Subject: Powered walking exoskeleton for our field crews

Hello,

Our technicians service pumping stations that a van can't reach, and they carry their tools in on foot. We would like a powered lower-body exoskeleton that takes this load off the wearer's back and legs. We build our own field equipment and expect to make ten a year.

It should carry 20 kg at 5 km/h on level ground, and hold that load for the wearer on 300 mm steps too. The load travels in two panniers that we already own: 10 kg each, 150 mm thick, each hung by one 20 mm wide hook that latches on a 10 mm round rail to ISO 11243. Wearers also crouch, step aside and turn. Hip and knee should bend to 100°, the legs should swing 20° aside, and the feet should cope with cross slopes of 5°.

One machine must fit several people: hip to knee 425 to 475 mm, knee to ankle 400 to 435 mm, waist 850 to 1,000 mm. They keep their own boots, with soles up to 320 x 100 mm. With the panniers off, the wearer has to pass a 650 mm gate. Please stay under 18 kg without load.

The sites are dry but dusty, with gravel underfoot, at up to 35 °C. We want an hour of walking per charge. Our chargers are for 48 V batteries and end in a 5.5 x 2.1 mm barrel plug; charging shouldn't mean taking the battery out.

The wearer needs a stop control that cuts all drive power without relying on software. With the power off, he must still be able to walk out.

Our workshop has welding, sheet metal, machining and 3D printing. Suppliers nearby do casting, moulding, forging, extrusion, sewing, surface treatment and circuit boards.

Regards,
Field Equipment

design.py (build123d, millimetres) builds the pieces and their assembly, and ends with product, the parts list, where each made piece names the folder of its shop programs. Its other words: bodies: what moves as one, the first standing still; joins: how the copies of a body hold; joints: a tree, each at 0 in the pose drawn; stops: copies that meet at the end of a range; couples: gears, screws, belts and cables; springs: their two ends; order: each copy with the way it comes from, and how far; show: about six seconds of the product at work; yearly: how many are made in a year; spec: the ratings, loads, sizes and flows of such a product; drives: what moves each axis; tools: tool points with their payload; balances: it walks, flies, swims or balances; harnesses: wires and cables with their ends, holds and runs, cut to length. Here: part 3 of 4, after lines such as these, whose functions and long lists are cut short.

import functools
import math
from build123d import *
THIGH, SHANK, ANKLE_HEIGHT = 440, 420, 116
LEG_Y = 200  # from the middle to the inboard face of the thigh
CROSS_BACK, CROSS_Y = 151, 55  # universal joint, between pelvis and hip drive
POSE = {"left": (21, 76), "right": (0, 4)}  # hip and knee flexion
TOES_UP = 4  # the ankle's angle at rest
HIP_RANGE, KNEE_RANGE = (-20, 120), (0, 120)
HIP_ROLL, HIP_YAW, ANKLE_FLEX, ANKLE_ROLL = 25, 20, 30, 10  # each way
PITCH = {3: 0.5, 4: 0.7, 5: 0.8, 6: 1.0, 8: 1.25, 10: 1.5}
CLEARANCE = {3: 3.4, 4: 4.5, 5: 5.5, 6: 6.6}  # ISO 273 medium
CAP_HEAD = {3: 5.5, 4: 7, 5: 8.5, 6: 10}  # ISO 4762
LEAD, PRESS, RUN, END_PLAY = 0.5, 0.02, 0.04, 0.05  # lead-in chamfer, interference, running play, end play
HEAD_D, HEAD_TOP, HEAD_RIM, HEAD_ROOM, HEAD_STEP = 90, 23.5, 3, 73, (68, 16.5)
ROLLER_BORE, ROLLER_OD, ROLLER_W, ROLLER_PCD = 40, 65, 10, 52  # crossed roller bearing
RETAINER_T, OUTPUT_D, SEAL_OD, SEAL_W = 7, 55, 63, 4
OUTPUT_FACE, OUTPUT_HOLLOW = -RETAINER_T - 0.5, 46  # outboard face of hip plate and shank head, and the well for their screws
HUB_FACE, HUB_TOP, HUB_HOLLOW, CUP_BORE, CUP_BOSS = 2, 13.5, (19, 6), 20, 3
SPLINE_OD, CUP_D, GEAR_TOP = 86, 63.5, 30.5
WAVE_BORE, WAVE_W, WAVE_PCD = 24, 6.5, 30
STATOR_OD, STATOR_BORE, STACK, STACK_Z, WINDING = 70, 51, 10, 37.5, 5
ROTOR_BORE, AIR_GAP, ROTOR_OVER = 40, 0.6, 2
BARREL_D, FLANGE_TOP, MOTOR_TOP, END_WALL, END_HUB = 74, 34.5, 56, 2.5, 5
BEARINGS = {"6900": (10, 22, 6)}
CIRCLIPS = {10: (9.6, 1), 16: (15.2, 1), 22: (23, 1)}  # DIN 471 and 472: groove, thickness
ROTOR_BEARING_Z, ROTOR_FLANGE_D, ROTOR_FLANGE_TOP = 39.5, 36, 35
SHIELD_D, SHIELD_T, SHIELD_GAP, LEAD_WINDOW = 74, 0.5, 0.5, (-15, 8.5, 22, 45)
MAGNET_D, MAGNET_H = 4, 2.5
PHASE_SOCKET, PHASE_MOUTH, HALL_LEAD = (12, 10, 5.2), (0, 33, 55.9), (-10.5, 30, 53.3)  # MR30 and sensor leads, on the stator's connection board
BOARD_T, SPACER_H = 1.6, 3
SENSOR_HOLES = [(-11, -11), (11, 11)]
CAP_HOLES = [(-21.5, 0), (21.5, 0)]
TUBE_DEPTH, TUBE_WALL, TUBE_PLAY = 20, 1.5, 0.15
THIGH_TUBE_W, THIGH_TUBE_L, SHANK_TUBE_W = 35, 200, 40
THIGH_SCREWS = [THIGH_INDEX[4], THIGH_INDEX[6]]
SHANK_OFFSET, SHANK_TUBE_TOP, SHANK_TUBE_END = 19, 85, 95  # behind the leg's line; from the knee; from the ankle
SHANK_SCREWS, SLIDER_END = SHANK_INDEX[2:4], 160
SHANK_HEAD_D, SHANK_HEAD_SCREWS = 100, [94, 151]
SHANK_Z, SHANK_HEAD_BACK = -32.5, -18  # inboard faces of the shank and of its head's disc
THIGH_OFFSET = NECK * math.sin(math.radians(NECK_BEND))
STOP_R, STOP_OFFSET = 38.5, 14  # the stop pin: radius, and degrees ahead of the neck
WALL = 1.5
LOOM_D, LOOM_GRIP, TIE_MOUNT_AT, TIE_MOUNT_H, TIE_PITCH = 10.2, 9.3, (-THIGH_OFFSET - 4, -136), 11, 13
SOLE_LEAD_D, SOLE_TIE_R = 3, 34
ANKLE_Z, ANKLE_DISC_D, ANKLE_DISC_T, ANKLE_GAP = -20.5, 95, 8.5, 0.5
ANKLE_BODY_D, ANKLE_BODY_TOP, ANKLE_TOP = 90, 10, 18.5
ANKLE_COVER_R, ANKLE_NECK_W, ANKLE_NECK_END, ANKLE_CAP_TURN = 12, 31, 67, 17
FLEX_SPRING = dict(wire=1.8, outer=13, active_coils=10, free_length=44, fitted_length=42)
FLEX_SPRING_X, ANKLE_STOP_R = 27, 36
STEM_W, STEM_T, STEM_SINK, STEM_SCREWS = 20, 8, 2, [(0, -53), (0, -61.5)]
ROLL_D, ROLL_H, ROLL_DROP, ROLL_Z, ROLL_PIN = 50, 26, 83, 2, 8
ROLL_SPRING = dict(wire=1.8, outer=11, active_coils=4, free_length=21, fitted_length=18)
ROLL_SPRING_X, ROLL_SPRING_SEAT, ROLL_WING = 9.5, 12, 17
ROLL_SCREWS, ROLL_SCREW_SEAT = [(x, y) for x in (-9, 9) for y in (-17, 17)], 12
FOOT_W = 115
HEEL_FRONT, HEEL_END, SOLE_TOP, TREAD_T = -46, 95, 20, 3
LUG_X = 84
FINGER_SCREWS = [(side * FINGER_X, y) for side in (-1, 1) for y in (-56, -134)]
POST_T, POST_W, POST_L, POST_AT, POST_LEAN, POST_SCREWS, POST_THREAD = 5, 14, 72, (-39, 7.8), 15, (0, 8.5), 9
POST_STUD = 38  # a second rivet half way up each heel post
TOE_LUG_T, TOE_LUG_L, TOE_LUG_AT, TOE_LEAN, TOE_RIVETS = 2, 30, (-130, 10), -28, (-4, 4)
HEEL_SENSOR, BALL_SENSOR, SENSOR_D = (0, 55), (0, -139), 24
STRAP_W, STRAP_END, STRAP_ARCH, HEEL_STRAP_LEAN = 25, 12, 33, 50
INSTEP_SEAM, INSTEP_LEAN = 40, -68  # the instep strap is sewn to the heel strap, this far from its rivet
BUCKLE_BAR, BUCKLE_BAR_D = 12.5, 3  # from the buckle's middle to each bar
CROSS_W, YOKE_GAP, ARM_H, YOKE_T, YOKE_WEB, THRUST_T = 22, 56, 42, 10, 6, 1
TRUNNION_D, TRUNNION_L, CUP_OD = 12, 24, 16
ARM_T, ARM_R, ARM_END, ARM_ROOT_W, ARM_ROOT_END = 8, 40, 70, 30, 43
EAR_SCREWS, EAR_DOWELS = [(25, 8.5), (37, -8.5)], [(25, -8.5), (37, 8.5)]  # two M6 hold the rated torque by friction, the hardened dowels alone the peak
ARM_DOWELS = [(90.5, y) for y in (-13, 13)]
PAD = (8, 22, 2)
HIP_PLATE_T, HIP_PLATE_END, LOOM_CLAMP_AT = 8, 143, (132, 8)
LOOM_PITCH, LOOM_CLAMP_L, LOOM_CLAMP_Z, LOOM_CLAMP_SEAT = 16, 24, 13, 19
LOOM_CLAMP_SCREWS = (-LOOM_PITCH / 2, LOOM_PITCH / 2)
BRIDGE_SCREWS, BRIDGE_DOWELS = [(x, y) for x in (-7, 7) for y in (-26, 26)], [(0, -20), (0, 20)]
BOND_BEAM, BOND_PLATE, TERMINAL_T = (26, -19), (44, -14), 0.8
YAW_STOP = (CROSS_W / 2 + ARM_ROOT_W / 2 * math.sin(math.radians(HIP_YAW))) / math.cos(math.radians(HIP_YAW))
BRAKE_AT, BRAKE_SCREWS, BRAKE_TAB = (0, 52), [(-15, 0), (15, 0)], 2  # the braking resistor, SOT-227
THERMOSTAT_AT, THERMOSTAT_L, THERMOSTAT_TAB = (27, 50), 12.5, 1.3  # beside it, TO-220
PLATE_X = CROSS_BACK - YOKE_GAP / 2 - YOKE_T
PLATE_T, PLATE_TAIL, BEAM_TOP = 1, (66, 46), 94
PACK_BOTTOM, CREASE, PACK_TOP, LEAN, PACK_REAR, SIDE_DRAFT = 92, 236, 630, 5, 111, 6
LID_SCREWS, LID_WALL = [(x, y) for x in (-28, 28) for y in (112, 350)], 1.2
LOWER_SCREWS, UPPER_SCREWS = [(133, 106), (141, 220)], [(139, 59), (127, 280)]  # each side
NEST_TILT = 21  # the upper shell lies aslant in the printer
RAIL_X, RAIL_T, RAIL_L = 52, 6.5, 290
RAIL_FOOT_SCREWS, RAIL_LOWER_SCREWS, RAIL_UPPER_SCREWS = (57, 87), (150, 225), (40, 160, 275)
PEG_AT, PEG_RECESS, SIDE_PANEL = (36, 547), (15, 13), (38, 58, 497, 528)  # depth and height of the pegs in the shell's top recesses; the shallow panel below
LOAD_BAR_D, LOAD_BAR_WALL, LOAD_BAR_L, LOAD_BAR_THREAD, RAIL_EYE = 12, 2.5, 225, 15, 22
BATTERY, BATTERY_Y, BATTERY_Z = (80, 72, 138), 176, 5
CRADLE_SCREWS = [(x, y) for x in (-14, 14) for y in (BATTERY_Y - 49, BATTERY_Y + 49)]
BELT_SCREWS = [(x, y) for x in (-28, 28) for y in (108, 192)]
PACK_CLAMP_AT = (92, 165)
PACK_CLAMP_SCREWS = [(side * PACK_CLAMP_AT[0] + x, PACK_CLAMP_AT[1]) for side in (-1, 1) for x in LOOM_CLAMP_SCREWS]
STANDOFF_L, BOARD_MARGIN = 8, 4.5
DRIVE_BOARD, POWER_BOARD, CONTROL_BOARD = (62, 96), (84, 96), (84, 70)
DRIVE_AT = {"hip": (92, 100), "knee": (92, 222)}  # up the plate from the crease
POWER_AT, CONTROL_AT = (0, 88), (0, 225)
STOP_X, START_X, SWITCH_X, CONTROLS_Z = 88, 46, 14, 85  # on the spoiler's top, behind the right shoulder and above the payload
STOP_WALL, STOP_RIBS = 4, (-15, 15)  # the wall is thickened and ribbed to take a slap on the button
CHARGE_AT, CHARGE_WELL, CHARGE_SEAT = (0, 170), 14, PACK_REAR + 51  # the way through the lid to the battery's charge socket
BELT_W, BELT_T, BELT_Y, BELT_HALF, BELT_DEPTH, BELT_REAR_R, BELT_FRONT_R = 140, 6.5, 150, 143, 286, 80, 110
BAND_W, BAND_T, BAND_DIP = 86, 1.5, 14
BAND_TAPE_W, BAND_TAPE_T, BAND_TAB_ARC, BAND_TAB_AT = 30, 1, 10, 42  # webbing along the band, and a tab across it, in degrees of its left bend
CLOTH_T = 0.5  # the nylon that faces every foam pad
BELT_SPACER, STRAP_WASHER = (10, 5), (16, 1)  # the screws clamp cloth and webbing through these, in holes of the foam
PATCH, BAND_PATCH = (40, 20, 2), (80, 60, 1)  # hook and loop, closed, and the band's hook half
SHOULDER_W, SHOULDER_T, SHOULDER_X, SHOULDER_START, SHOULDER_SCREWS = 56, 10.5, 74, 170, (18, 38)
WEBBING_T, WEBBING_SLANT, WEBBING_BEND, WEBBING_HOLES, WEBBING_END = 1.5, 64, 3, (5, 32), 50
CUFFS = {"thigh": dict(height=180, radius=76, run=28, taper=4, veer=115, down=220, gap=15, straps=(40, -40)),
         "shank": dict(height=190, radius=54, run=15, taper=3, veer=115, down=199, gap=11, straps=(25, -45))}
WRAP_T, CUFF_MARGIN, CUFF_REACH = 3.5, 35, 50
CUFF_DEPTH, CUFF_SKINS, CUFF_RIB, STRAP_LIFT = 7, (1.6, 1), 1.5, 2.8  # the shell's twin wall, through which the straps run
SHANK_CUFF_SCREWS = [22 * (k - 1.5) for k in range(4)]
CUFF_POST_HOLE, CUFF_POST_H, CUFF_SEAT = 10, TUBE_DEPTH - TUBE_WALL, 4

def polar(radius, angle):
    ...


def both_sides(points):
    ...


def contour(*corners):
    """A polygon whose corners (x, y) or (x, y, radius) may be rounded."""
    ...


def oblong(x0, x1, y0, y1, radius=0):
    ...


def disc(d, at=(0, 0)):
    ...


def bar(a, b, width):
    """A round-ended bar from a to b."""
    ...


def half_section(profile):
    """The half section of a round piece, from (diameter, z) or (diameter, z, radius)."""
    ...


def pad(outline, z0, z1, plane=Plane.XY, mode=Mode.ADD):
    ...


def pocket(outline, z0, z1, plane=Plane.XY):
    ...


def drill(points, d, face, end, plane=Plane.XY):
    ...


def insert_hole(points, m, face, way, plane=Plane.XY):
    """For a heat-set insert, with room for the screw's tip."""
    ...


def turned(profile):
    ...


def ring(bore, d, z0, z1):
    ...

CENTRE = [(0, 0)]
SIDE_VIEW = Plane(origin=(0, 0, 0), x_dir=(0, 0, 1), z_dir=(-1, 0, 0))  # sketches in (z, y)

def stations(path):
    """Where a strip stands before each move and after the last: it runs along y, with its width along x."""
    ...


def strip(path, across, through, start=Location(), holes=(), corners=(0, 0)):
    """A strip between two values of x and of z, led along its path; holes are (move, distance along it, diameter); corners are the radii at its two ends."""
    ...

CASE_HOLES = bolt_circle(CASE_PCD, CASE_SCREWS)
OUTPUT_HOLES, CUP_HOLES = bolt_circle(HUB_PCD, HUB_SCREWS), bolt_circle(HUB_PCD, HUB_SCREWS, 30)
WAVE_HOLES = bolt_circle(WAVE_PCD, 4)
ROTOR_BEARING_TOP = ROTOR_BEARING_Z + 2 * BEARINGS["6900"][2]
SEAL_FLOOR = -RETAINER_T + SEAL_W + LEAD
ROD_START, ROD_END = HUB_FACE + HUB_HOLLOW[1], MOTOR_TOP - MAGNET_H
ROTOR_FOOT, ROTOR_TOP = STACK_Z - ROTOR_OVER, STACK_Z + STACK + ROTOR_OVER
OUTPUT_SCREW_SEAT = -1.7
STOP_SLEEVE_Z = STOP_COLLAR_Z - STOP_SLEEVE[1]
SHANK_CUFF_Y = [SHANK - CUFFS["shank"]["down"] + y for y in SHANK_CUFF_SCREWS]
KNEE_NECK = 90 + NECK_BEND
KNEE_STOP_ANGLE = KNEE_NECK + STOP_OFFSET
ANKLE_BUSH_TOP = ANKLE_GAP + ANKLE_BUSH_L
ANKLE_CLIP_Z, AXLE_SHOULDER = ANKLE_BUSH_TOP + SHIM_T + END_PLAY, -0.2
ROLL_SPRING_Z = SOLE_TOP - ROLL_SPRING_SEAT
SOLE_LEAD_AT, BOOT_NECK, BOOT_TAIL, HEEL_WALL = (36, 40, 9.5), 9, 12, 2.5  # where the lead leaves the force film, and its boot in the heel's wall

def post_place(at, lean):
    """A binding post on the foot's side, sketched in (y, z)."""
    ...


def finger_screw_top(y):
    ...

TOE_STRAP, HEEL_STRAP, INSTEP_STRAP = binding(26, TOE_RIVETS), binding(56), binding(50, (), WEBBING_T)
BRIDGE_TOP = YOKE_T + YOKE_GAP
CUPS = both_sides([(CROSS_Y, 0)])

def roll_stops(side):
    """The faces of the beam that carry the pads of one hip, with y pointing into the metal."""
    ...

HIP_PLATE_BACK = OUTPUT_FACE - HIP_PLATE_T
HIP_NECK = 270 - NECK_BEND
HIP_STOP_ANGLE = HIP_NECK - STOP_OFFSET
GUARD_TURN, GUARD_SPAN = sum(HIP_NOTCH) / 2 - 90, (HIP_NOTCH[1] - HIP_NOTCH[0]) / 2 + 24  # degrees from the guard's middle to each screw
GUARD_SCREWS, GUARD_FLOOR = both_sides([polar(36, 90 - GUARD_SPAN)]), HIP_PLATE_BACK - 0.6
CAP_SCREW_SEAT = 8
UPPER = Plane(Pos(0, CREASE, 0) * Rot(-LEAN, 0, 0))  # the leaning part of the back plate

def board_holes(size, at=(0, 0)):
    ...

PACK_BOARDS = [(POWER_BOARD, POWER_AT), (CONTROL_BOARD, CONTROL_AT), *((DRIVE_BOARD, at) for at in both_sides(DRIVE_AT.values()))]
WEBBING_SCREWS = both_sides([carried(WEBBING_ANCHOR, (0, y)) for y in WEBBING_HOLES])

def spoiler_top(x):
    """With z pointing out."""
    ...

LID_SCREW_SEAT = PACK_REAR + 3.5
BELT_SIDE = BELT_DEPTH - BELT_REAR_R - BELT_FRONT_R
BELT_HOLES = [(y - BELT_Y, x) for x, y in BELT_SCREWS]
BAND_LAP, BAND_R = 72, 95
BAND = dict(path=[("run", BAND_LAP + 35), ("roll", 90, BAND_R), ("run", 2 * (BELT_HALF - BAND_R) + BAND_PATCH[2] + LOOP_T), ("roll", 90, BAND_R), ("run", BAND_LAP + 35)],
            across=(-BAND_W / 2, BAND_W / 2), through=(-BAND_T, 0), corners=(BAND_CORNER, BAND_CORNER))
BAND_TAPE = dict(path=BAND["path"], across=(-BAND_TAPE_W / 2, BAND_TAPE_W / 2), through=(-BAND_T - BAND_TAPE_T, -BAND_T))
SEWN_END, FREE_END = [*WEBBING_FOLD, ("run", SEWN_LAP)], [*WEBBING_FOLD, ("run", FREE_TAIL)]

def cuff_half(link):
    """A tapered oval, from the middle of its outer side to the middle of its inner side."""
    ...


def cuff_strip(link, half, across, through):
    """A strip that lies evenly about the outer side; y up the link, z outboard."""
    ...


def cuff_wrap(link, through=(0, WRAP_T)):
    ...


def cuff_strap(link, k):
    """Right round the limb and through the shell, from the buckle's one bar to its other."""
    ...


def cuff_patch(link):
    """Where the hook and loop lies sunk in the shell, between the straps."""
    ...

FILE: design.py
def cuff_shell(link, saddle):
    """The stiff outer side of a cuff: two skins with hoop ribs between them, 24 MPa at peak torque, and a saddle as wide as the tube."""
    cuff, edge = CUFFS[link], CUFFS[link]["height"] / 2 - CUFF_MARGIN
    upper, lower = cuff["straps"]
    room = (STRAP_W + CUFF_RIB) / 2 + 0.4  # a rib guides each edge of a strap
    ribs = [lower - room, lower + room, (upper + lower) / 2, upper - room, upper + room, *[edge - CUFF_RIB / 2] * (upper + room < edge - 5)]

    def band(reach, across, through):
        return strip(**cuff_strip(link, [*cuff_half(link)[:2], ("roll", reach, cuff["radius"])], across, through))

    pad(saddle, -6, cuff["gap"])
    add(strip(**cuff_wrap(link, (-1, 12))), mode=Mode.SUBTRACT)
    add(band(CUFF_REACH, (-edge, edge), (-CUFF_DEPTH, 0)))
    for low, high in zip(ribs, ribs[1:]):
        add(band(CUFF_REACH + 1, (low + CUFF_RIB / 2, high - CUFF_RIB / 2), (CUFF_SKINS[1] - CUFF_DEPTH, -CUFF_SKINS[0])), mode=Mode.SUBTRACT)
    for grow, floor, mode in ((1.5, -1.2, Mode.ADD), (0.3, 0, Mode.SUBTRACT)):
        pad(oblong(-PATCH[0] / 2 - grow, PATCH[0] / 2 + grow, -PATCH[1] / 2 - grow, PATCH[1] / 2 + grow), floor, PATCH[2], Plane(cuff_patch(link)), mode)


THIGH_CUFF_HOLES = [(0, CUFFS["thigh"]["down"] - s) for s in THIGH_SCREWS]


def make_thigh_cuff():
    gap, half = CUFFS["thigh"]["gap"], THIGH_TUBE_W / 2
    with BuildPart() as shell:
        cuff_shell("thigh", oblong(-half, half, -44, 53, 4) - oblong(3 - half, half - 3, -41, 7, 3))
        drill(THIGH_CUFF_HOLES, CLEARANCE[4], -10, gap)
        drill(THIGH_CUFF_HOLES, STRAP_WASHER[0] + 0.6, -10, gap - CUFF_SEAT)
    return shell.part


def make_shank_cuff():
    posts, gap = [(SHANK_OFFSET, y) for y in SHANK_CUFF_SCREWS], CUFFS["shank"]["gap"]
    with BuildPart() as shell:
        cuff_shell("shank", Pos(SHANK_OFFSET, 0) * oblong(-SHANK_TUBE_W / 2, SHANK_TUBE_W / 2, -40, 42, 4))
        pocket([oblong(SHANK_OFFSET - 17, SHANK_OFFSET + 17, y + 6, y + 16, 2) for y in SHANK_CUFF_SCREWS[:-1]], gap - 3, gap)
        drill([(SHANK_OFFSET, CUFFS["shank"]["down"] - SHANK_HEAD_SCREWS[1])], 9, gap - 4.2, gap)  # clears the tang's screw
        pad([disc(CUFF_POST_HOLE - 0.5, p) for p in posts], gap, gap + CUFF_POST_H)  # reach across the tube to its outer wall
        chamfer(shell.edges().group_by(Axis.Z)[-1], 0.3)
        insert_hole(posts, 4, gap + CUFF_POST_H, -1)
    return shell.part


# ================================================================ Bought parts
def make_screw(standard, m, length):
    shank = [(0, -length), (m - PITCH[m], -length), (m, PITCH[m] / 2 - length)]
    head, key = {"ISO4762": ([(m, 0), (CAP_HEAD[m], 0), (CAP_HEAD[m], m), (0, m)], {3: 2.5, 4: 3, 5: 4, 6: 5}),
                 "ISO7380": ([(m, 0), (1.9 * m, 0), (1.9 * m, 0.55 * m), (0, 0.55 * m)], {3: 2, 4: 2.5}),
                 "ISO10642": ([(m, -0.62 * m), (2.24 * m, 0), (0, 0)], {3: 2, 4: 2.5})}[standard]
    with BuildPart() as screw:
        revolve(half_section(shank + head), Axis.Z)
        if standard == "ISO7380":
            dome = Pos(0, 0, -0.3 * m) * Solid.make_sphere(1.02 * m)
            add(Solid.make_cylinder(m, m) - dome, mode=Mode.SUBTRACT)
        with BuildSketch(Plane.XY.offset(head[-1][1])):
            RegularPolygon(key[m] / 2, 6, major_radius=False)
        extrude(amount=-0.4 * m, mode=Mode.SUBTRACT)
    return screw.part


def make_dowel(d, length):
    return turned([(0, 0), (d - 0.8, 0), (d, 0.8), (d, length - 0.8), (d - 0.8, length), (0, length)])


def make_rivet(grip):
    return turned([(0, -grip - 2.4), (5, -grip - 2.4, 3.6), (7, -grip), (4, -grip), (4, 0), (7, 0), (5, 2.4, 3.6), (0, 2.4)])


def make_bush(bore, d, length):
    """As it is made, before its H7 seat closes it."""
    return ring(bore, d + PRESS, 0, length)


def make_patch(size):
    with BuildPart() as patch:
        Box(*size, align=(Align.CENTER, Align.CENTER, Align.MIN))
    return patch.part


def make_brake_resistor():
    with BuildPart() as resistor:
        pad(oblong(-19, 19, -12.5, 12.5, 3), 0, 12)
        pocket([bar(p, (2 * p[0], 0), 8.5) for p in BRAKE_SCREWS], BRAKE_TAB, 12)
        drill(BRAKE_SCREWS, 4.2, 0, BRAKE_TAB)
    return resistor.part


def make_clinch_nut(m, shank, d, height):
    return turned([(m, -0.9), (shank, -0.9), (shank, 0), (d, 0), (d, height), (m, height)])


def make_bearing_ring(size, inner):
    bore, d, width = BEARINGS[size]
    return ring(bore, bore + 3.8, 0, width) if inner else ring(bore + 4, d, 0, width)


def make_circlip(d, inside):
    root, thick = CIRCLIPS[d]
    with BuildPart() as clip:
        add(ring(root - 5, root, 0, thick) if inside else ring(root, root + 3.8, 0, thick))
        pocket(oblong(-1.5, 1.5, 0, d), 0, thick)
    return clip.part


def make_roller_ring(inner):
    middle, high = ROLLER_W / 2, 2.7
    seat_d, race = (ROLLER_BORE, ROLLER_PCD - 0.5) if inner else (ROLLER_OD, ROLLER_PCD + 0.5)
    edge = seat_d + (1 if inner else -1)
    return turned([(edge, 0), (race, 0), (race, middle - high), (race + 2 * high + inner * 0.5, middle), (race, middle + high), (race, ROLLER_W),
                   (edge, ROLLER_W), (seat_d, ROLLER_W - LEAD), (seat_d, LEAD)])


def make_lip_seal():
    return turned([(SEAL_OD, 0), (SEAL_OD, SEAL_W), (SEAL_OD - 3, SEAL_W), (SEAL_OD - 3, 1.5), (OUTPUT_D + 2, 3.5), (OUTPUT_D, 3.5), (OUTPUT_D, 2.5), (OUTPUT_D + 2, 0)])


def make_circular_spline():
    with BuildPart() as spline:
        add(ring(CUP_D + 0.3, SPLINE_OD - PRESS, HEAD_TOP, GEAR_TOP))
        drill(CASE_HOLES, CLEARANCE[3], HEAD_TOP, GEAR_TOP)
    return spline.part


def make_flexspline():
    with BuildPart() as cup:
        revolve(half_section([(CUP_BORE, HUB_TOP), (40, HUB_TOP), (40, HUB_TOP + 1), (CUP_D, HUB_TOP + 1), (CUP_D, GEAR_TOP), (CUP_D - 1.5, GEAR_TOP),
                              (CUP_D - 1.5, HUB_TOP + 1.7), (40, HUB_TOP + 1.7), (40, HUB_TOP + CUP_BOSS), (CUP_BORE, HUB_TOP + CUP_BOSS)]), Axis.Z)
        drill(CUP_HOLES, CLEARANCE[5], HUB_TOP, HUB_TOP + CUP_BOSS)
    return cup.part


def make_wave_generator():
    with BuildPart() as wave:
        add(ring(WAVE_BORE, CUP_D - 1.8, GEAR_TOP - WAVE_W, GEAR_TOP))
        drill(WAVE_HOLES, CLEARANCE[3], GEAR_TOP - WAVE_W, GEAR_TOP)
    return wave.part

def make_stator():
    with BuildPart() as stator:
        add(ring(STATOR_BORE, STATOR_OD, STACK_Z, STACK_Z + STACK))
        add(ring(STATOR_BORE + 2.6, STATOR_OD - 4, STACK_Z - WINDING, STACK_Z + STACK + WINDING))
        with Locations((0, 0, STACK_Z + STACK / 2)), PolarLocations(STATOR_BORE / 2, 18):
            Box(2.4, 1.2, STACK, mode=Mode.SUBTRACT)  # slot mouths
        with Locations((0, 0, STACK_Z - WINDING), (0, 0, STACK_Z + STACK + WINDING)), PolarLocations(STATOR_OD / 2 - 5, 18):
            Box(10, 1, 1.5 * WINDING, mode=Mode.SUBTRACT)  # between the coils
        add(ring(STATOR_BORE + 1, STATOR_OD - 4, STACK_Z + STACK + WINDING, HALL_LEAD[2]))  # connection board, with the Hall sensors under it
        with Locations(PHASE_MOUTH):
            Box(*PHASE_SOCKET, align=(Align.CENTER, Align.MAX, Align.CENTER))
    return stator.part


def make_lead_seal():
    """A bead of sealant between the stator's connection board and the housing's window keeps grit and water out"""
    (left, right, inner, outer), board = LEAD_WINDOW, HALL_LEAD[2]
    with BuildPart() as bead:
        pad((oblong(*LEAD_WINDOW, 4.2) & disc(BARREL_D)).face(), MOTOR_TOP - END_HUB, MOTOR_TOP - 2)
        add(ring(STATOR_BORE + 1, STATOR_OD - 4, STACK_Z, board), mode=Mode.SUBTRACT)
        pocket(oblong(left + 1.2, right - 1.2, inner, outer), board - 0.2, MOTOR_TOP)
    return bead.part


def make_rotor():
    with BuildPart() as rotor:
        add(ring(ROTOR_BORE, STATOR_BORE - 2 * AIR_GAP, ROTOR_FOOT, ROTOR_TOP))
        with Locations((0, 0, STACK_Z + STACK / 2)), PolarLocations(STATOR_BORE / 2 - AIR_GAP, 20):
            Box(5.4, 0.5, ROTOR_TOP - ROTOR_FOOT, mode=Mode.SUBTRACT)  # between the magnets
    return rotor.part


def make_battery():
    with BuildPart() as battery:
        pad(oblong(-BATTERY[0] / 2, BATTERY[0] / 2, -BATTERY[1] / 2, BATTERY[1] / 2, 5), 0, BATTERY[2])
        pad(oblong(-9, 9, BATTERY[1] / 2, BATTERY[1] / 2 + 4), 112, 123)  # XT60 socket
        drill([(CHARGE_AT[0], CHARGE_AT[1] - BATTERY_Y)], 5.6, BATTERY[2], BATTERY[2] - 10)  # charge socket, for a 5.5 x 2.1 barrel plug
    return battery.part


STOP_TABS = [(x, y) for y in (-3.5, 3.5) for x in (-3, 3)]


def make_stop_body():
    with BuildPart() as body:
        revolve(half_section([(0, -10), (16, -10), (16, 0), (20, 0), (20, 5), (0, 5)]), Axis.Z)
        pad(disc(15.6), -28, -10)
        pad([oblong(x - 0.25, x + 0.25, y - 1.4, y + 1.4) for x, y in STOP_TABS], -34, -28)
    return body.part


def make_stop_head():
    return turned([(0, 5), (13, 5), (13, 13), (30, 15), (30, 27, 6), (0, 27)])


START_TABS = [(x, y) for y in (-3, 3) for x in (-4, 0, 4)][:5]


def make_start_button():
    """It starts the drives, and starts them again after a stop. Its ring shows the battery's charge in green, amber and red, and flashes for a fault"""
    with BuildPart() as button:
        revolve(half_section([(0, -20), (15, -20), (15, -10), (16, -10), (16, 0), (18, 0), (18, 1), (16.5, 2), (12, 2), (12, 1.5), (0, 1.5)]), Axis.Z)
        pad([oblong(x - 0.25, x + 0.25, y - 1, y + 1) for x, y in START_TABS], -25, -20)
    return button.part


def make_charge_bung():
    return turned([(0, 0), (CHARGE_WELL - 3, 0), (CHARGE_WELL - 3, -6), (CHARGE_WELL - 1, -6), (CHARGE_WELL + 0.3, -4), (CHARGE_WELL + 0.3, 0), (CHARGE_WELL + 3, 0),
                   (CHARGE_WELL + 3, 1.5), (0, 1.5)])


def make_thermostat():
    with BuildPart() as thermostat:
        pad(oblong(-5, 5, -3, THERMOSTAT_L), 0, THERMOSTAT_TAB)
        pad(oblong(-5, 5, 3.5, THERMOSTAT_L), 0, 4.5)
        drill(CENTRE, 3.6, 0, THERMOSTAT_TAB)
    return thermostat.part


def make_rocker_switch():
    with BuildPart() as switch:
        pad(oblong(-9.5, 9.5, -6.35, 6.35), -11, 0)
        pad(oblong(-10.5, 10.5, -7.5, 7.5), 0, 2)
        pad(contour((-8.3, 2), (8.3, 2), (8.3, 5.1), (-8.3, 3)), -5, 5, Plane.XZ)
        pad([oblong(x - 0.4, x + 0.4, -2.4, 2.4) for x in (-3.5, 3.5)], -17.1, -11)
        pad([contour((s * 9.5, -8), (s * 10.1, -WALL - 0.1), (s * 9.5, -WALL - 0.1)) for s in (-1, 1)], -3, 3, Plane.XZ)  # latches
    return switch.part


def make_force_film():
    x, y, z = SOLE_LEAD_AT
    with BuildPart() as film:
        pad([bar(HEEL_SENSOR, BALL_SENSOR, 12), disc(SENSOR_D, HEEL_SENSOR), disc(SENSOR_D, BALL_SENSOR), oblong(0, x, y - 4, y + 4)], TREAD_T - 0.3, TREAD_T)
        pad(oblong(x - 9, x, y - 4, y + 4), TREAD_T, z + 2.5)  # the potted joint of its lead
    return film.part


def make_lead_boot():
    """It grips the lead's jacket, and its two flanges hold it in the heel's wall"""
    flange, bore = BOOT_NECK + 3, SOLE_LEAD_D - 0.1
    return turned([(bore, -HEEL_WALL - 1.5), (flange, -HEEL_WALL - 1.5), (flange, -HEEL_WALL), (BOOT_NECK, -HEEL_WALL), (BOOT_NECK, 0), (flange, 0),
                   (flange, 1.5), (7, 1.5), (5, BOOT_TAIL), (bore, BOOT_TAIL)])


def make_tie_mount():
    """Behind the looms on the thigh"""
    with BuildPart() as mount:
        pad(oblong(-12, 12, -8, 8, 2), 0, 1.5)
        pad([oblong(x - 3.5, x + 3.5, -5, 5, 1) for x in (-TIE_PITCH / 2, TIE_PITCH / 2)], 0, TIE_MOUNT_H)
        pocket(oblong(-3, 3, TIE_MOUNT_H - 4.5, TIE_MOUNT_H - 2), -13, 13, Plane.YZ)
    return mount.part


def make_buckle():
    """A cam buckle for webbing that runs along y: an eye is sewn round the rear bar, and the cam pinches the free end on the front one."""
    half, axle = STRAP_W / 2 + 0.3, BUCKLE_BAR_D / 2 + 0.1
    with BuildPart() as buckle:
        for side in (-1, 1):
            pad(oblong(-16, 16, 0, 6, 2), side * half, side * (half + 2.2), Plane.YZ)
        pad([disc(BUCKLE_BAR_D, p) for p in both_sides([(BUCKLE_BAR, axle)])], -half, half, Plane.YZ)
        pad(contour((-8, 2, 1), (6, 2, 1), (9, 4.7), (15, 4.7), (15, 7, 1), (-8, 5.5, 1)), -half, half, Plane.YZ)
    return buckle.part


# ================================================================ Places, joins and the order of assembly
PLACES, BODIES, JOINS, ORDER = {}, {"back": []}, [], []
JOINTS, COUPLES, STOPS, SPRINGS, DRIVES = [], [], [], [], []
SCREW_NAMES = {"ISO4762": "Cap screw", "ISO7380": "Button screw", "ISO10642": "Countersunk screw"}
SCREWS = {}
OVER, UP, DOWN = Rot(0, 180, 0), (0, 0, 1), (0, 0, -1)


def spot(place, *point):
    return [round(v, 3) for v in (place * Pos(*point)).position]


def heading(place, *way):
    return [round(v, 6) for v in (place * Pos(*way)).position - place.position]


def copy_of(piece, body, place):
    PLACES.setdefault(piece, []).append(place)
    name = f"{piece}-{len(PLACES[piece])}"
    BODIES.setdefault(body, []).append(name)
    return name


def step(steps, names, place, way, travel=40):
    steps.append({"put": names, "from": heading(place, *way), "travel": travel} if way else {"put": names})


def put(steps, piece, body, places, way=None, travel=40, **joins):
    """Copies of a piece that come in one step from way, in the piece's own axes; press="Other-1" names a join."""
    several = isinstance(places, list)
    names = [copy_of(piece, body, place) for place in (places if several else [places])]
    step(steps, names, places[0] if several else places, way, travel)
    JOINS.extend([name, other, how] for name in names for how, other in joins.items())
    return names if several else names[0]


def on_face(frame, points, z, way=UP):
    return [frame * Pos(x, y, z) * (OVER if way == DOWN else Location()) for x, y in points]


def screw(steps, standard, m, length, body, places):
    name = f"{SCREW_NAMES[standard]} M{m}x{length}"
    SCREWS[name] = (standard, m, length)
    return put(steps, name, body, places, UP, length + 15)


def washered(steps, length, body, places):
    put(steps, "Strap washer", body, places, UP, 20)
    screw(steps, "ISO7380", 4, length, body, [place * Pos(0, 0, STRAP_WASHER[1]) for place in places])


def inserts(steps, m, body, places, host):
    put(steps, f"Insert M{m}", body, places, UP, 10, press=host)  # knurled, and melted in with a hot tip


def group(steps, name, parts, place, way, travel):
    """Pieces that are built aside and then come in as one."""
    ORDER.append({"group": name, "steps": parts})
    step(steps, ["@" + name], place, way, travel)


def ball_bearings(steps, size, frame, z, outer, inner, host):
    """A pair pressed up against a lip, and the circlip behind it; gives the inner rings."""
    width, rings = BEARINGS[size][2], []
    for place in (frame * Pos(0, 0, z + width), frame * Pos(0, 0, z)):
        pair = [copy_of(f"Bearing {size} outer", outer, place), copy_of(f"Bearing {size} inner", inner, place)]
        step(steps, pair, place, DOWN)
        JOINS.append([pair[0], host, "press"])
        rings.append(pair[1])
    d = BEARINGS[size][1]
    put(steps, f"Bore circlip {d}", outer, frame * Pos(0, 0, z - CIRCLIPS[d][1]), DOWN, 20, snap=host)
    return rings


def leg_frames(side, hip_z=0):
    """The frames of a leg in its pose, as if it were the left one."""
    hip_angle, knee_angle = POSE[side]
    hip = Pos(0, -LEG_Y, hip_z) * Plane.XZ.location
    thigh = hip * Rot(0, 0, -hip_angle)
    knee = thigh * Pos(0, -THIGH)
    shank = knee * Rot(0, 0, knee_angle)
    slider = shank * Pos(0, -SHANK, ANKLE_Z)
    ankle = slider * Rot(0, 0, -TOES_UP)
    foot = ankle * Plane(origin=(0, -ANKLE_HEIGHT, ROLL_Z - LUG_X), x_dir=(0, 0, 1), z_dir=(0, 1, 0)).location
    cross = Pos(CROSS_BACK, -CROSS_Y, hip_z) * Rot(0, 0, -90)
    return dict(cross=cross, hip=hip, thigh=thigh, knee=knee, shank=shank, slider=slider, ankle=ankle, foot=foot)


HIP_Z = -leg_frames("right")["foot"].position.Z  # the right foot stands on the floor
PACK = Pos(PLATE_X, 0, HIP_Z) * Plane.YZ.location
PACK_UPPER = PACK * UPPER.location
LOAD_BAR = PACK * SIDE_VIEW.location * Pos(*PEG_AT)


class Leg:
    """Places are written for the left leg; the right leg takes their mirror images."""

    def __init__(self, side):
        self.side, self.hand = side, 1 if side == "left" else -1
        self.frames, self.kept, self.units, self.clamps = leg_frames(side, HIP_Z), {}, {}, {}

    def at(self, frame, local=Location(), flat=False):
        """flat: the piece is turned over for the other side; else it is even about its own x = 0, or has a mirrored twin."""
        plane = Plane(self.frames[frame] * local)
        if self.hand > 0:
            return plane.location
        origin, x, z = (Vector(v.X, -v.Y, v.Z) for v in (plane.origin, plane.x_dir, plane.z_dir))
        return Plane(origin=origin, x_dir=x if flat else -x, z_dir=-z if flat else z).location

    def each(self, frame, points, z, way=UP, local=Location()):
        return [self.at(frame, place) for place in on_face(local, points, z, way)]

    def points(self, frame, *points):
        return [spot(self.at(frame, Pos(*point))) for point in points]

    def own(self, name):
        return f"{self.side} {name}"

    def twin(self, piece):
        return f"{piece} {self.side}"

    def axis(self, frame, point, way=UP):
        x, y, z = heading(self.frames[frame], *way)
        return {"at": spot(self.at(frame, Pos(*point))), "axis": [self.hand * x, y, self.hand * z]}

    def hinge(self, name, on, moves, frame, point, way=UP, **more):
        JOINTS.append({"name": self.own(name), "type": "hinge", "on": on if on == "back" else self.own(on), "moves": self.own(moves),
                       **self.axis(frame, point, way), **more})


def build_motor(leg, joint, unit):
    thigh, rotor = leg.own("thigh"), leg.own(f"{joint} rotor")
    turning, motor = [], []
    shaft = put(turning, "Rotor shaft", rotor, unit)
    sleeve = put(turning, "Rotor sleeve", rotor, unit, UP, press=shaft)
    magnets = put(turning, "Motor rotor", rotor, unit, UP, glue=sleeve)
    housing = put(motor, "Motor housing", thigh, unit)
    stator = put(motor, "Motor stator", thigh, unit, DOWN, glue=housing)
    JOINS.extend([inner, shaft, "press"] for inner in ball_bearings(motor, "6900", unit, ROTOR_BEARING_Z, thigh, rotor, housing))
    group(motor, rotor, turning, unit, DOWN, 50)
    put(motor, "Shaft circlip 10", rotor, unit * Pos(0, 0, ROTOR_BEARING_TOP), UP, 15, snap=shaft)
    put(motor, "Grease shield", thigh, unit, DOWN, glue=housing)
    wave = put(motor, "Wave generator", rotor, unit, DOWN)
    screw(motor, "ISO7380", 3, 10, rotor, on_face(unit, WAVE_HOLES, GEAR_TOP - WAVE_W, DOWN))
    put(motor, "Lead seal", thigh, unit, glue=housing)
    motor[-1]["in_place"] = "poured"
    return motor, stator, magnets, wave


def fit_sensor_board(steps, piece, body, face):
    put(steps, "Board spacer", body, on_face(face, SENSOR_HOLES, 0), UP, 15)
    board = put(steps, piece, body, face * Pos(0, 0, SPACER_H), UP, 20)
    screw(steps, "ISO7380", 3, 10, body, on_face(face, SENSOR_HOLES, SPACER_H + BOARD_T))
    return board


def build_drive(leg, joint, frame, neck, bend, output, output_angle):
    """One of the four drives, in its thigh head."""
    thigh, steps = leg.own("thigh"), []
    unit, shaft = leg.at(frame, Rot(0, 0, neck - 90)), leg.at(frame, Rot(0, 0, output_angle))
    hand = bend * leg.hand
    head = put(steps, "Thigh head A" if hand > 0 else "Thigh head B", thigh, unit)
    put(steps, "Outer ring shim", thigh, unit, DOWN)
    rings = [copy_of("Crossed roller outer ring", thigh, unit), copy_of("Crossed roller inner ring", output, shaft)]
    step(steps, rings, unit, DOWN)
    retainer = put(steps, "Bearing retainer", thigh, unit, DOWN)
    screw(steps, "ISO10642", 3, 12, thigh, on_face(unit, CASE_HOLES, -RETAINER_T, DOWN))
    put(steps, "Lip seal", thigh, unit * Pos(0, 0, SEAL_FLOOR - SEAL_W), DOWN, press=retainer)
    put(steps, "Inner ring shim", output, shaft, UP)
    hub = put(steps, "Output hub", output, shaft, UP, press=rings[1])
    rod = put(steps, "Sensing rod", output, shaft, UP, press=hub)
    put(steps, "Sensor magnet", output, shaft * Pos(0, 0, ROD_END), UP, glue=rod)
    cup = put(steps, "Flexspline", output, shaft, UP, 60)
    screw(steps, "ISO4762", 5, 12, output, on_face(shaft, CUP_HOLES, HUB_TOP + CUP_BOSS))
    put(steps, "Circular spline", thigh, unit, UP, 60)
    motor, stator, magnets, wave = build_motor(leg, joint, unit)
    group(steps, leg.own(f"{joint} motor"), motor, unit, UP, 60)
    screw(steps, "ISO4762", 3, 20, thigh, on_face(unit, CASE_HOLES, FLANGE_TOP))
    cover = put(steps, leg.twin(f"{joint.capitalize()} cover"), thigh, unit, UP, 100)
    board = fit_sensor_board(steps, "Encoder board", thigh, unit * Pos(0, 0, MOTOR_TOP))
    leg.units[joint] = dict(face=unit * Pos(0, 0, MOTOR_TOP), stator=stator, rotor=magnets, wave=wave, cup=cup, board=board, cover=cover, body=thigh)
    return steps


def fit_stop_pin(leg, steps, frame, angle):
    stop = leg.at(frame, Pos(*polar(STOP_R, angle)))
    pin = put(steps, "Stop pin", leg.own("thigh"), stop, DOWN)
    put(steps, "Stop sleeve", leg.own("thigh"), stop * Pos(0, 0, STOP_SLEEVE_Z), DOWN)
    return pin


def build_knee(leg, steps):
    """The stop pin, and over it the shank head on the output hub, from the inboard side; gives the shank head."""
    pin = fit_stop_pin(leg, steps, "knee", KNEE_STOP_ANGLE)
    head = put(steps, leg.twin("Shank head"), leg.own("shank"), leg.at("shank"), DOWN)
    screw(steps, "ISO4762", 5, 12, leg.own("shank"), leg.each("shank", OUTPUT_HOLES, OUTPUT_SCREW_SEAT, DOWN))
    STOPS.extend({"joint": leg.own("knee"), "at": end - POSE[leg.side][1], "between": [head, pin]} for end in KNEE_RANGE)
    return head


def buckled(steps, body, place, straps):
    """A buckle and its straps, as (piece, place): the first is sewn round its rear bar, the last is threaded under its cam."""
    buckle = put(steps, "Buckle", body, place * OVER, UP, 15)
    names = [copy_of(piece, body, at) for piece, at in straps]
    steps.extend({"put": [name], "in_place": "threaded"} for name in names)
    JOINS.append([names[0], buckle, "sew"])
    return names


def hook_and_loop(steps, piece, body, places, host):
    """The hook half sticks to its host; the loop half is stuck or sewn to the soft piece, which so pulls off for washing and to reach the screws."""
    return put(steps, piece, body, places, UP, 10, glue=host)


def fit_binding(leg, steps, piece, shape, root):
    """Both halves of a strap over the shoe, and their buckle."""
    crown = leg.at("foot", root * OVER * shape["start"] * stations(shape["path"])[3] * Pos(0, BUCKLE_BAR, -WEBBING_T))
    return buckled(steps, leg.own("foot"), crown, [(piece, leg.at("foot", root * turn)) for turn in (OVER, Pos(0, 0, -FOOT_W))])


def build_foot(leg):
    foot, steps, frame = leg.own("foot"), [], leg.at("foot")
    heel = leg.kept["heel"] = put(steps, leg.twin("Heel plate"), foot, frame)
    fore = put(steps, "Forefoot plate", foot, frame, UP)
    screw(steps, "ISO10642", 4, 10, foot, [leg.at("foot", Pos(x, y, finger_screw_top(y))) for x, y in FINGER_SCREWS])
    leg.kept["film"] = put(steps, leg.twin("Force film"), foot, frame, DOWN, glue=heel)
    leg.kept["boot"] = put(steps, "Lead boot", foot, leg.at("foot", Pos(FOOT_W / 2, *SOLE_LEAD_AT[1:]) * Plane.YZ.location), (0, -1, 0), 20, glue=heel)
    tread = put(steps, "Tread", foot, frame, DOWN, glue=heel)
    toe = put(steps, "Toe pad", foot, frame, UP, glue=tread)
    JOINS.extend([piece, fore, "glue"] for piece in (tread, toe))
    posts, lugs = ([Plane.YZ.location * post_place(at, lean) * turn * Pos(0, 0, FOOT_W / 2) for turn in (Location(), OVER)]
                   for at, lean in ((POST_AT, POST_LEAN), (TOE_LUG_AT, TOE_LEAN)))
    for post, lug in zip(posts, lugs):
        name = put(steps, "Heel post", foot, leg.at("foot", post), UP, 15)
        screw(steps, "ISO7380", 4, 12, foot, leg.each("foot", [(0, y) for y in POST_SCREWS], POST_T, UP, post))
        put(steps, "Post rivet", foot, leg.at("foot", post * Pos(0, POST_STUD, POST_T)), UP, 15, stake=name)
        inserts(steps, 3, foot, [leg.at("foot", lug)], fore)
        put(steps, "Toe lug", foot, leg.at("foot", lug), UP, 15)
        screw(steps, "ISO7380", 3, 6, foot, leg.each("foot", CENTRE, TOE_LUG_T, UP, lug))
    sling = posts[0] * Pos(0, POST_L) * Rot(0, 0, POST_LEAN - HEEL_STRAP_LEAN)
    heel_halves = fit_binding(leg, steps, "Heel strap", HEEL_STRAP, sling)
    toe_halves = fit_binding(leg, steps, "Toe strap", TOE_STRAP, lugs[0] * Pos(0, TOE_LUG_L))
    for post, lug, heel_half, toe_half in zip(posts, lugs, heel_halves, toe_halves):
        put(steps, "Heel rivet", foot, leg.at("foot", post * Pos(0, POST_L, POST_T)), UP, 15, stake=heel_half)
        put(steps, "Rivet", foot, leg.each("foot", [(0, TOE_LUG_L + y) for y in TOE_RIVETS], TOE_LUG_T, UP, lug), UP, 15, stake=toe_half)
    instep_halves = fit_binding(leg, steps, "Instep strap", INSTEP_STRAP, sling * Pos(0, INSTEP_SEAM) * Rot(0, 0, HEEL_STRAP_LEAN - INSTEP_LEAN))
    JOINS.extend([*halves, "sew"] for halves in zip(instep_halves, heel_halves))
    return steps


def build_roll_joint(leg, steps):
    """Onto the foot: springs, then the silver cylinder with the rocker pinned in it."""
    foot, ankle, parts, pivot = leg.own("foot"), leg.own("ankle"), [], Pos(0, -ROLL_DROP, ROLL_Z) * Rot(0, 90, 0)
    for x in (LUG_X - ROLL_SPRING_X, LUG_X + ROLL_SPRING_X):
        place = leg.at("foot", Pos(x, 0, ROLL_SPRING_Z))
        SPRINGS.append({"copy": put(steps, "Roll spring", foot, place, UP), "from": [foot, spot(place)], "to": [ankle, spot(place, 0, 0, ROLL_SPRING["fitted_length"])]})
    rocker = put(parts, "Roll rocker", ankle, leg.at("ankle"))
    for turn in (Location(), OVER):
        put(parts, "Roll bush", ankle, leg.at("ankle", pivot * turn * Pos(0, 0, 1.5)), UP, 20, press=rocker)
    housing = put(parts, "Roll housing", foot, leg.at("foot", Pos(LUG_X, 0, SOLE_TOP)), UP, 60)
    put(parts, "Roll pin", foot, leg.at("ankle", pivot * Pos(0, 0, -20)), UP, 60, press=housing)
    group(steps, leg.own("roll joint"), parts, leg.at("foot"), UP, 120)
    screw(steps, "ISO4762", 4, 16, foot, leg.each("foot", ROLL_SCREWS, ROLL_SCREW_SEAT, DOWN, Pos(LUG_X, 0)))
    STOPS.extend({"joint": leg.own("ankle roll"), "at": way * ANKLE_ROLL, "between": [rocker, leg.kept["heel"]]} for way in (-1, 1))


def build_ankle(leg):
    shank, ankle, steps, hub = leg.own("shank"), leg.own("ankle"), [], []
    frame, length = leg.at("ankle"), FLEX_SPRING["fitted_length"]
    slider = put(steps, leg.twin("Ankle slider"), shank, leg.at("slider"))
    axle = put(steps, "Ankle axle", shank, leg.at("slider"), DOWN, press=slider)
    put(steps, "Sensor magnet", shank, frame * Pos(0, 0, ANKLE_TOP - MAGNET_H), UP, glue=axle)
    for turn in (0, 180):
        place = frame * Rot(0, 0, turn) * Pos(FLEX_SPRING_X, length / 2, ANKLE_GAP / 2) * Rot(90, 0, 0)
        SPRINGS.append({"copy": put(steps, "Flexion spring", shank, place, (0, 1, 0)), "from": [shank, spot(place)], "to": [ankle, spot(place, 0, 0, length)], "window": True})
    housing = put(hub, "Ankle housing", ankle, frame)
    stop = put(hub, "Dowel 6x16", ankle, frame * Pos(0, ANKLE_STOP_R, ANKLE_BODY_TOP - 16), DOWN, press=housing)
    put(hub, "Ankle bush", ankle, frame * Pos(0, 0, ANKLE_GAP), DOWN, 20, press=housing)
    put(steps, "Ankle shim", shank, frame, UP, 25)
    group(steps, leg.own("ankle hub"), hub, frame, UP, 50)
    put(steps, "Ankle shim", shank, frame * Pos(0, 0, ANKLE_BUSH_TOP), UP, 15)
    put(steps, "Shaft circlip 16", shank, frame * Pos(0, 0, ANKLE_CLIP_Z), UP, 15, snap=axle)
    foot = build_foot(leg)
    build_roll_joint(leg, foot)
    group(steps, leg.own("foot"), foot, frame, (0, -1, 0), 220)
    screw(steps, "ISO4762", 4, 16, ankle, on_face(frame, STEM_SCREWS, ANKLE_BODY_TOP))
    cover = put(steps, leg.twin("Ankle cover"), ankle, frame, UP)
    face = leg.at("ankle", Pos(0, 0, ANKLE_TOP) * Rot(0, 0, -ANKLE_CAP_TURN))
    leg.units["ankle"] = dict(face=face, board=fit_sensor_board(steps, "Foot board", ankle, face), cover=cover, body=ankle)
    STOPS.extend({"joint": leg.own("ankle"), "at": way * ANKLE_FLEX, "between": [stop, slider]} for way in (-1, 1))
    return steps


def padded(steps, cover, foam, body, place, way):
    """Nylon cloth with its foam laminated on; gives the cloth."""
    parts = []
    name = put(parts, cover, body, place)
    put(parts, foam, body, place, (0, 1, 0) if way == DOWN else (1, 0, 0), 220, glue=name)
    group(steps, f"padded {name.lower()}", parts, place, way, 40)
    return name


def fit_cuff(leg, steps, link, place, shell):
    body = leg.own(link)
    patch = hook_and_loop(steps, "Hook and loop", body, place * cuff_patch(link), shell)
    wrap = padded(steps, f"{link.capitalize()} wrap", f"{link.capitalize()} padding", body, place, DOWN)
    JOINS.append([wrap, patch, "sew"])
    for k, level in enumerate(("upper", "lower")):
        strap = cuff_strap(link, k)
        free_bar = place * strap["start"] * stations(strap["path"])[-1 - len(FREE_END)]
        buckled(steps, body, free_bar * Pos(CUFFS[link]["straps"][k], BUCKLE_BAR, -WEBBING_T) * Rot(0, 0, 180), [(f"{link.capitalize()} strap {level}", place)])


def build_leg(leg):
    own, steps = leg.own, []
    thigh, shank, arm = own("thigh"), own("shank"), own("pelvic arm")
    tube = Pos(-THIGH_OFFSET, 0)
    leg.kept["thigh tube"] = put(steps, "Thigh tube", thigh, leg.at("knee", tube))
    group(steps, own("hip drive"), build_drive(leg, "hip", "thigh", HIP_NECK, 1, arm, POSE[leg.side][0]), leg.at("knee"), (0, 1, 0), 120)
    group(steps, own("knee drive"), build_drive(leg, "knee", "knee", KNEE_NECK, -1, shank, POSE[leg.side][1]), leg.at("knee"), (0, -1, 0), 120)
    screw(steps, "ISO7380", 4, 10, thigh, leg.each("knee", [(0, y) for s in THIGH_SCREWS for y in (s, THIGH - s)], TUBE_DEPTH, UP, tube))
    leg.kept["tie mount"] = put(steps, "Tie mount", thigh, leg.at("thigh", Pos(*TIE_MOUNT_AT, TUBE_DEPTH)), UP, 20, glue=leg.kept["thigh tube"])
    fit_stop_pin(leg, steps, "thigh", HIP_STOP_ANGLE)
    plate = put(steps, leg.twin("Hip plate"), arm, leg.at("hip"), DOWN)
    screw(steps, "ISO4762", 5, 12, arm, leg.each("hip", OUTPUT_HOLES, OUTPUT_SCREW_SEAT, DOWN))
    put(steps, "Dowel 6x16", arm, leg.each("hip", ARM_DOWELS, OUTPUT_FACE, DOWN), UP, 20, press=plate)
    guard = leg.at("hip", Rot(0, 0, GUARD_TURN))
    put(steps, "Hip guard", arm, guard, DOWN, 20)
    screw(steps, "ISO7380", 3, 8, arm, on_face(guard, GUARD_SCREWS, GUARD_FLOOR - WALL, DOWN))
    head = build_knee(leg, steps)
    tube = Pos(SHANK_OFFSET, -SHANK, SHANK_Z)
    leg.kept["shank tube"] = put(steps, "Shank tube", shank, leg.at("shank", tube), (0, -1, 0), 90, glue=head)
    screw(steps, "ISO7380", 4, 12, shank, leg.each("shank", [(0, SHANK - y) for y in SHANK_HEAD_SCREWS], 0, DOWN, tube))
    group(steps, own("ankle"), build_ankle(leg), leg.at("shank"), (0, -1, 0), 110)
    screw(steps, "ISO7380", 4, 12, shank, leg.each("shank", [(0, y) for y in SHANK_SCREWS], TUBE_DEPTH, UP, tube))

    place = leg.at("thigh", Pos(-THIGH_OFFSET, -CUFFS["thigh"]["down"], -CUFFS["thigh"]["gap"]))
    shell = put(steps, "Thigh cuff", thigh, place, DOWN)
    washered(steps, 12, thigh, on_face(place, THIGH_CUFF_HOLES, CUFFS["thigh"]["gap"] - CUFF_SEAT, DOWN))
    fit_cuff(leg, steps, "thigh", place, shell)
    local, parts = Pos(0, -CUFFS["shank"]["down"], SHANK_Z - CUFFS["shank"]["gap"]), []
    shell = put(parts, leg.twin("Shank cuff"), shank, leg.at("shank", local))
    inserts(parts, 4, shank, leg.each("shank", [(0, y) for y in SHANK_CUFF_Y], CUFF_POST_H, UP, tube), shell)
    group(steps, own("shank cuff"), parts, leg.at("shank"), DOWN, 40)
    screw(steps, "ISO7380", 4, 8, shank, leg.each("shank", [(0, y) for y in SHANK_CUFF_Y], TUBE_DEPTH, UP, tube))
    fit_cuff(leg, steps, "shank", leg.at("shank", local), shell)
    return steps


def needle_bearing(steps, place, body, host, way):
    put(steps, "Needle bearing", body, place, way, 20, press=host)  # pressed in with retaining compound, as are the trunnions


def build_universal_joint(leg):
    """The cross with its four trunnions, closed into the pelvic arm's yoke."""
    cross_body, arm_body, steps, spider = leg.own("hip cross"), leg.own("pelvic arm"), [], []
    cross = put(spider, "Hip cross", cross_body, leg.at("cross", flat=True))
    for turn in (0, 90, 180, 270):
        cheek = (YOKE_GAP if turn % 180 else ARM_H) / 2
        put(spider, "Trunnion", cross_body, leg.at("cross", Rot(turn, 0, 0) * Pos(0, 0, cheek + YOKE_T - TRUNNION_L)), UP, press=cross)
        put(spider, "Thrust washer", cross_body, leg.at("cross", Rot(turn, 0, 0) * Pos(0, 0, cheek - THRUST_T - END_PLAY)), UP, 20)
    arm = put(steps, "Pelvic arm", arm_body, leg.at("cross", flat=True))
    for way in (-1, 1):
        place = Plane(origin=(YAW_STOP + PAD[2], way * (ARM_ROOT_W - PAD[0]) / 2, 0), x_dir=(0, 1, 0), z_dir=(-1, 0, 0)).location
        STOPS.append({"joint": leg.own("hip yaw"), "at": way * HIP_YAW, "between": [put(steps, "Stop pad", arm_body, leg.at("cross", place), UP, 10, glue=arm), cross]})
    group(steps, cross_body, spider, leg.at("cross", flat=True), (-1, 0, 0), 40)
    for level, way in (("upper", UP), ("lower", DOWN)):
        parts, face = [], way[2] * ARM_H / 2
        put(steps, "Ear dowel", arm_body, leg.each("cross", EAR_DOWELS, face - way[2] * 10, way), UP, 20, press=arm)
        ear = put(parts, "Yoke ear", arm_body, leg.at("cross", Pos(0, 0, face + way[2] * YOKE_T / 2), flat=True))
        needle_bearing(parts, *leg.each("cross", CENTRE, face, way), arm_body, ear, UP)
        group(steps, leg.own(f"{level} ear"), parts, leg.at("cross"), way, 30)
        screw(steps, "ISO4762", 6, 20, arm_body, leg.each("cross", EAR_SCREWS, face + way[2] * YOKE_T, way))
    leg.kept["cross"] = cross
    return steps


def build_pelvis():
    beam = put(ORDER, "Pelvic beam", "back", PACK)
    for leg in LEGS:
        needle_bearing(ORDER, PACK * Pos(-leg.hand * CROSS_Y, 0), "back", beam, DOWN)
        pads = [put(ORDER, "Stop pad", "back", PACK * face * Pos(0, 0, YOKE_T + 1.5 + PAD[0] / 2) * Rot(90, 0, 90), UP, 8, glue=beam) for face in roll_stops(-leg.hand)]
        group(ORDER, leg.own("universal joint"), build_universal_joint(leg), PACK, UP, 160)
        STOPS.extend({"joint": leg.own("hip roll"), "at": -leg.hand * way * HIP_ROLL, "between": [leg.kept["cross"], stop]} for way, stop in zip((-1, 1), pads))
    resistor = PACK * Pos(*BRAKE_AT, YOKE_T)
    put(ORDER, "Braking resistor", "back", resistor, UP, 80)
    screw(ORDER, "ISO7380", 4, 8, "back", on_face(resistor, BRAKE_SCREWS, BRAKE_TAB))
    put(ORDER, "Thermostat", "back", PACK * Pos(*THERMOSTAT_AT, YOKE_T), UP, 80)
    screw(ORDER, "ISO7380", 3, 6, "back", on_face(PACK, [THERMOSTAT_AT], YOKE_T + THERMOSTAT_TAB))
    put(ORDER, "Dowel 4x16", "back", on_face(PACK, BRIDGE_DOWELS, BRIDGE_TOP - 9), UP, 20, press=beam)
    parts = []
    plate = put(parts, "Yoke plate", "back", PACK * Pos(0, 0, BRIDGE_TOP))
    for place in on_face(PACK, CUPS, BRIDGE_TOP):
        needle_bearing(parts, place, "back", plate, UP)
    group(ORDER, "yoke plate", parts, PACK, UP, 30)
    screw(ORDER, "ISO4762", 5, 16, "back", on_face(PACK, BRIDGE_SCREWS, BRIDGE_TOP + YOKE_WEB))


def build_back_frame():
    parts = []
    plate = put(parts, "Back plate", "back", PACK)
    put(parts, "Clinch nut M4", "back", on_face(PACK, BELT_SCREWS + WEBBING_SCREWS, 0), UP, 10, press=plate)
    put(parts, "Clinch nut M4", "back", on_face(PACK_UPPER, both_sides([(SHOULDER_X, SHOULDER_START + y) for y in SHOULDER_SCREWS]), 0), UP, 10, press=plate)
    put(parts, "Clinch nut M3", "back", on_face(PACK, PACK_CLAMP_SCREWS, 0), UP, 10, press=plate)
    put(parts, "Standoff M3", "back", on_face(PACK_UPPER, [p for size, at in PACK_BOARDS for p in board_holes(size, at)], -PLATE_T), DOWN, 15, press=plate)
    group(ORDER, "back plate", parts, PACK, DOWN, 30)
    put(ORDER, "Spine rail", "back", on_face(PACK, both_sides([(RAIL_X, 0)]), 0), UP, 100)
    for frame, heights, length in ((PACK, RAIL_FOOT_SCREWS, 20), (PACK, RAIL_LOWER_SCREWS[:1], 8), (PACK_UPPER, RAIL_UPPER_SCREWS, 8)):
        screw(ORDER, "ISO7380", 4, length, "back", on_face(frame, both_sides([(RAIL_X, y) for y in heights]), -PLATE_T, DOWN))
    put(ORDER, "Load bar", "back", LOAD_BAR, UP, 200)
    put(ORDER, "Set screw", "back", on_face(PACK, both_sides([(RAIL_X, PEG_AT[1])]), PEG_AT[0] + LOAD_BAR_D / 2 + 5), UP, 15)

def fit_board(piece, size, at):
    board = put(ORDER, piece, "back", PACK_UPPER * Pos(*at, STANDOFF_L - PLATE_T), UP, 60)
    screw(ORDER, "ISO7380", 3, 6, "back", on_face(PACK_UPPER, board_holes(size, at), STANDOFF_L - PLATE_T + BOARD_T))
    return board


def build_electrics():
    parts = []
    cradle = put(parts, "Battery cradle", "back", PACK)
    inserts(parts, 4, "back", on_face(PACK, CRADLE_SCREWS, 0, DOWN), cradle)
    group(ORDER, "cradle", parts, PACK, UP, 60)
    screw(ORDER, "ISO7380", 4, 8, "back", on_face(PACK, CRADLE_SCREWS, -PLATE_T, DOWN))
    fit_board("Power board", POWER_BOARD, POWER_AT)
    fit_board("Control board", CONTROL_BOARD, CONTROL_AT)
    for leg in LEGS:
        for joint, (x, y) in DRIVE_AT.items():
            leg.units[joint]["servo"] = fit_board("Servo board", DRIVE_BOARD, (-leg.hand * x, y))
        for name, body, place in (("pack", "back", PACK * Pos(-leg.hand * PACK_CLAMP_AT[0], PACK_CLAMP_AT[1])),
                                  ("hip", leg.own("pelvic arm"), leg.at("hip", Pos(*LOOM_CLAMP_AT, OUTPUT_FACE) * Rot(0, 0, 90)))):
            leg.clamps[name] = dict(body=body, place=place, base=put(ORDER, "Loom clamp", body, place, UP, 30))
        leg.kept["bond"] = [screw(ORDER, "ISO7380", 3, 6, body, [place])[0] for body, place in bond_places(leg)]
    put(ORDER, "Battery", "back", PACK * Pos(0, BATTERY_Y, BATTERY_Z), UP, 150, snap=cradle)


def bond_places(leg):
    """The two screws of the bonding lead, each on its ring terminal."""
    return [("back", PACK * Pos(-leg.hand * BOND_BEAM[0], BOND_BEAM[1], BRIDGE_TOP + YOKE_WEB + TERMINAL_T)),
            (leg.own("pelvic arm"), leg.at("hip", Pos(*BOND_PLATE, HIP_PLATE_BACK - TERMINAL_T) * OVER))]


STOP_PLACE, START_PLACE, SWITCH_PLACE = (PACK * spoiler_top(x).location for x in (STOP_X, START_X, SWITCH_X))


def close_covers():
    for leg in LEGS:
        for clamp in leg.clamps.values():
            clamp["cap"] = put(ORDER, "Loom clamp cap", clamp["body"], clamp["place"], UP, 20)
            screw(ORDER, "ISO4762", 3, 20 if clamp["body"] == "back" else 25, clamp["body"], on_face(clamp["place"], [(x, 0) for x in LOOM_CLAMP_SCREWS], LOOM_CLAMP_SEAT))
        for joint, unit in leg.units.items():
            unit["cap"] = put(ORDER, "Ankle cap" if joint == "ankle" else "Drive cap", unit["body"], unit["face"], UP)
            screw(ORDER, "ISO4762", 3, 12, unit["body"], on_face(unit["face"], CAP_HOLES, CAP_SCREW_SEAT))
    for piece, place, frame, screws in (("Lower shell", PACK, PACK, LOWER_SCREWS), ("Upper shell", PACK * Rot(NEST_TILT, 0, 0), PACK_UPPER, UPPER_SCREWS)):
        parts, lower = [], piece == "Lower shell"
        shell = put(parts, piece, "back", place)
        inserts(parts, 4, "back", on_face(frame, both_sides(screws), 0, DOWN), shell)
        inserts(parts, 3, "back", on_face(PACK, [p for p in LID_SCREWS if (p[1] < CREASE) == lower], PACK_REAR), shell)
        if not lower:
            step(parts, [copy_of(name, "back", STOP_PLACE) for name in ("Stop button body", "Stop button head")], STOP_PLACE, UP, 50)
            put(parts, "Start button", "back", START_PLACE, UP)
            for nut, under in (("Stop button nut", STOP_PLACE * Pos(0, 0, -STOP_WALL)), ("Start button nut", START_PLACE * Pos(0, 0, -WALL))):
                parts.append({"put": [copy_of(nut, "back", under)], "path": [heading(under, 0, 0, -32), heading(under, 0, 160, -32)]})
            put(parts, "Main switch", "back", SWITCH_PLACE, UP, 30, snap=shell)
        group(ORDER, piece.lower(), parts, PACK, UP, 180)
        screw(ORDER, "ISO7380", 4, 8, "back", on_face(frame, both_sides(screws), -PLATE_T, DOWN))
    for turn in (Location(), OVER):
        put(ORDER, "Load peg", "back", LOAD_BAR * turn * Pos(0, 0, LOAD_BAR_L / 2), UP)
    lid = put(ORDER, "Battery lid", "back", PACK, UP, 70)
    screw(ORDER, "ISO4762", 3, 8, "back", on_face(PACK, LID_SCREWS, LID_SCREW_SEAT))
    put(ORDER, "Charge bung", "back", PACK * Pos(*CHARGE_AT, CHARGE_SEAT), UP, 15, press=lid)


def fit_belt():
    waist = PACK * Plane(origin=(0, BELT_Y, -PLATE_T), x_dir=(0, 1, 0), z_dir=(0, 0, -1)).location
    belt = padded(ORDER, "Waist belt", "Belt padding", "back", waist, UP)
    seat_z = CLOTH_T + BELT_SPACER[1]
    put(ORDER, "Belt spacer", "back", on_face(waist, BELT_HOLES, CLOTH_T), UP, 15)
    plate = put(ORDER, "Belt plate", "back", waist * Pos(0, 0, seat_z), UP, 30)
    screw(ORDER, "ISO7380", 4, 10, "back", on_face(waist, BELT_HOLES, seat_z + PLATE_T))
    patches = hook_and_loop(ORDER, "Hook and loop", "back", on_face(waist * Rot(0, 0, 90), [(0, -43), (0, 43)], seat_z + PLATE_T), plate)
    cushion = put(ORDER, "Lumbar pad", "back", waist * Pos(0, 0, BELT_T + PLATE_T), UP, 30)
    JOINS.extend([cushion, patch, "glue"] for patch in patches)
    band = waist * Plane(origin=(0, BELT_HALF, BELT_REAR_R + BELT_SIDE - BAND_LAP), x_dir=(1, 0, 0), z_dir=(0, -1, 0)).location * Rot(0, 0, BAND_DIP)
    put(ORDER, "Belt loop panel", "back", waist, (0, -1, 0), 120, sew=belt)
    parts, free_end = [], band * stations(BAND["path"])[-1]
    name = put(parts, "Belt band", "back", band)
    tape = put(parts, "Band tape", "back", band, (0, 1, 0), 220, sew=name)
    put(parts, "Band tab", "back", band * stations([*BAND["path"][:3], ("roll", BAND_TAB_AT, BAND_R)])[-1] * Pos(0, 0, BAND_TAPE["through"][0]), DOWN, 10, sew=tape)
    put(parts, "Band hook and loop", "back", free_end * Pos(0, -BAND_PATCH[1] / 2 - 14), UP, 10, sew=name)
    group(ORDER, "belt band", parts, band, (0, 1, 0), 220)
    JOINS.append([name, belt, "sew"])
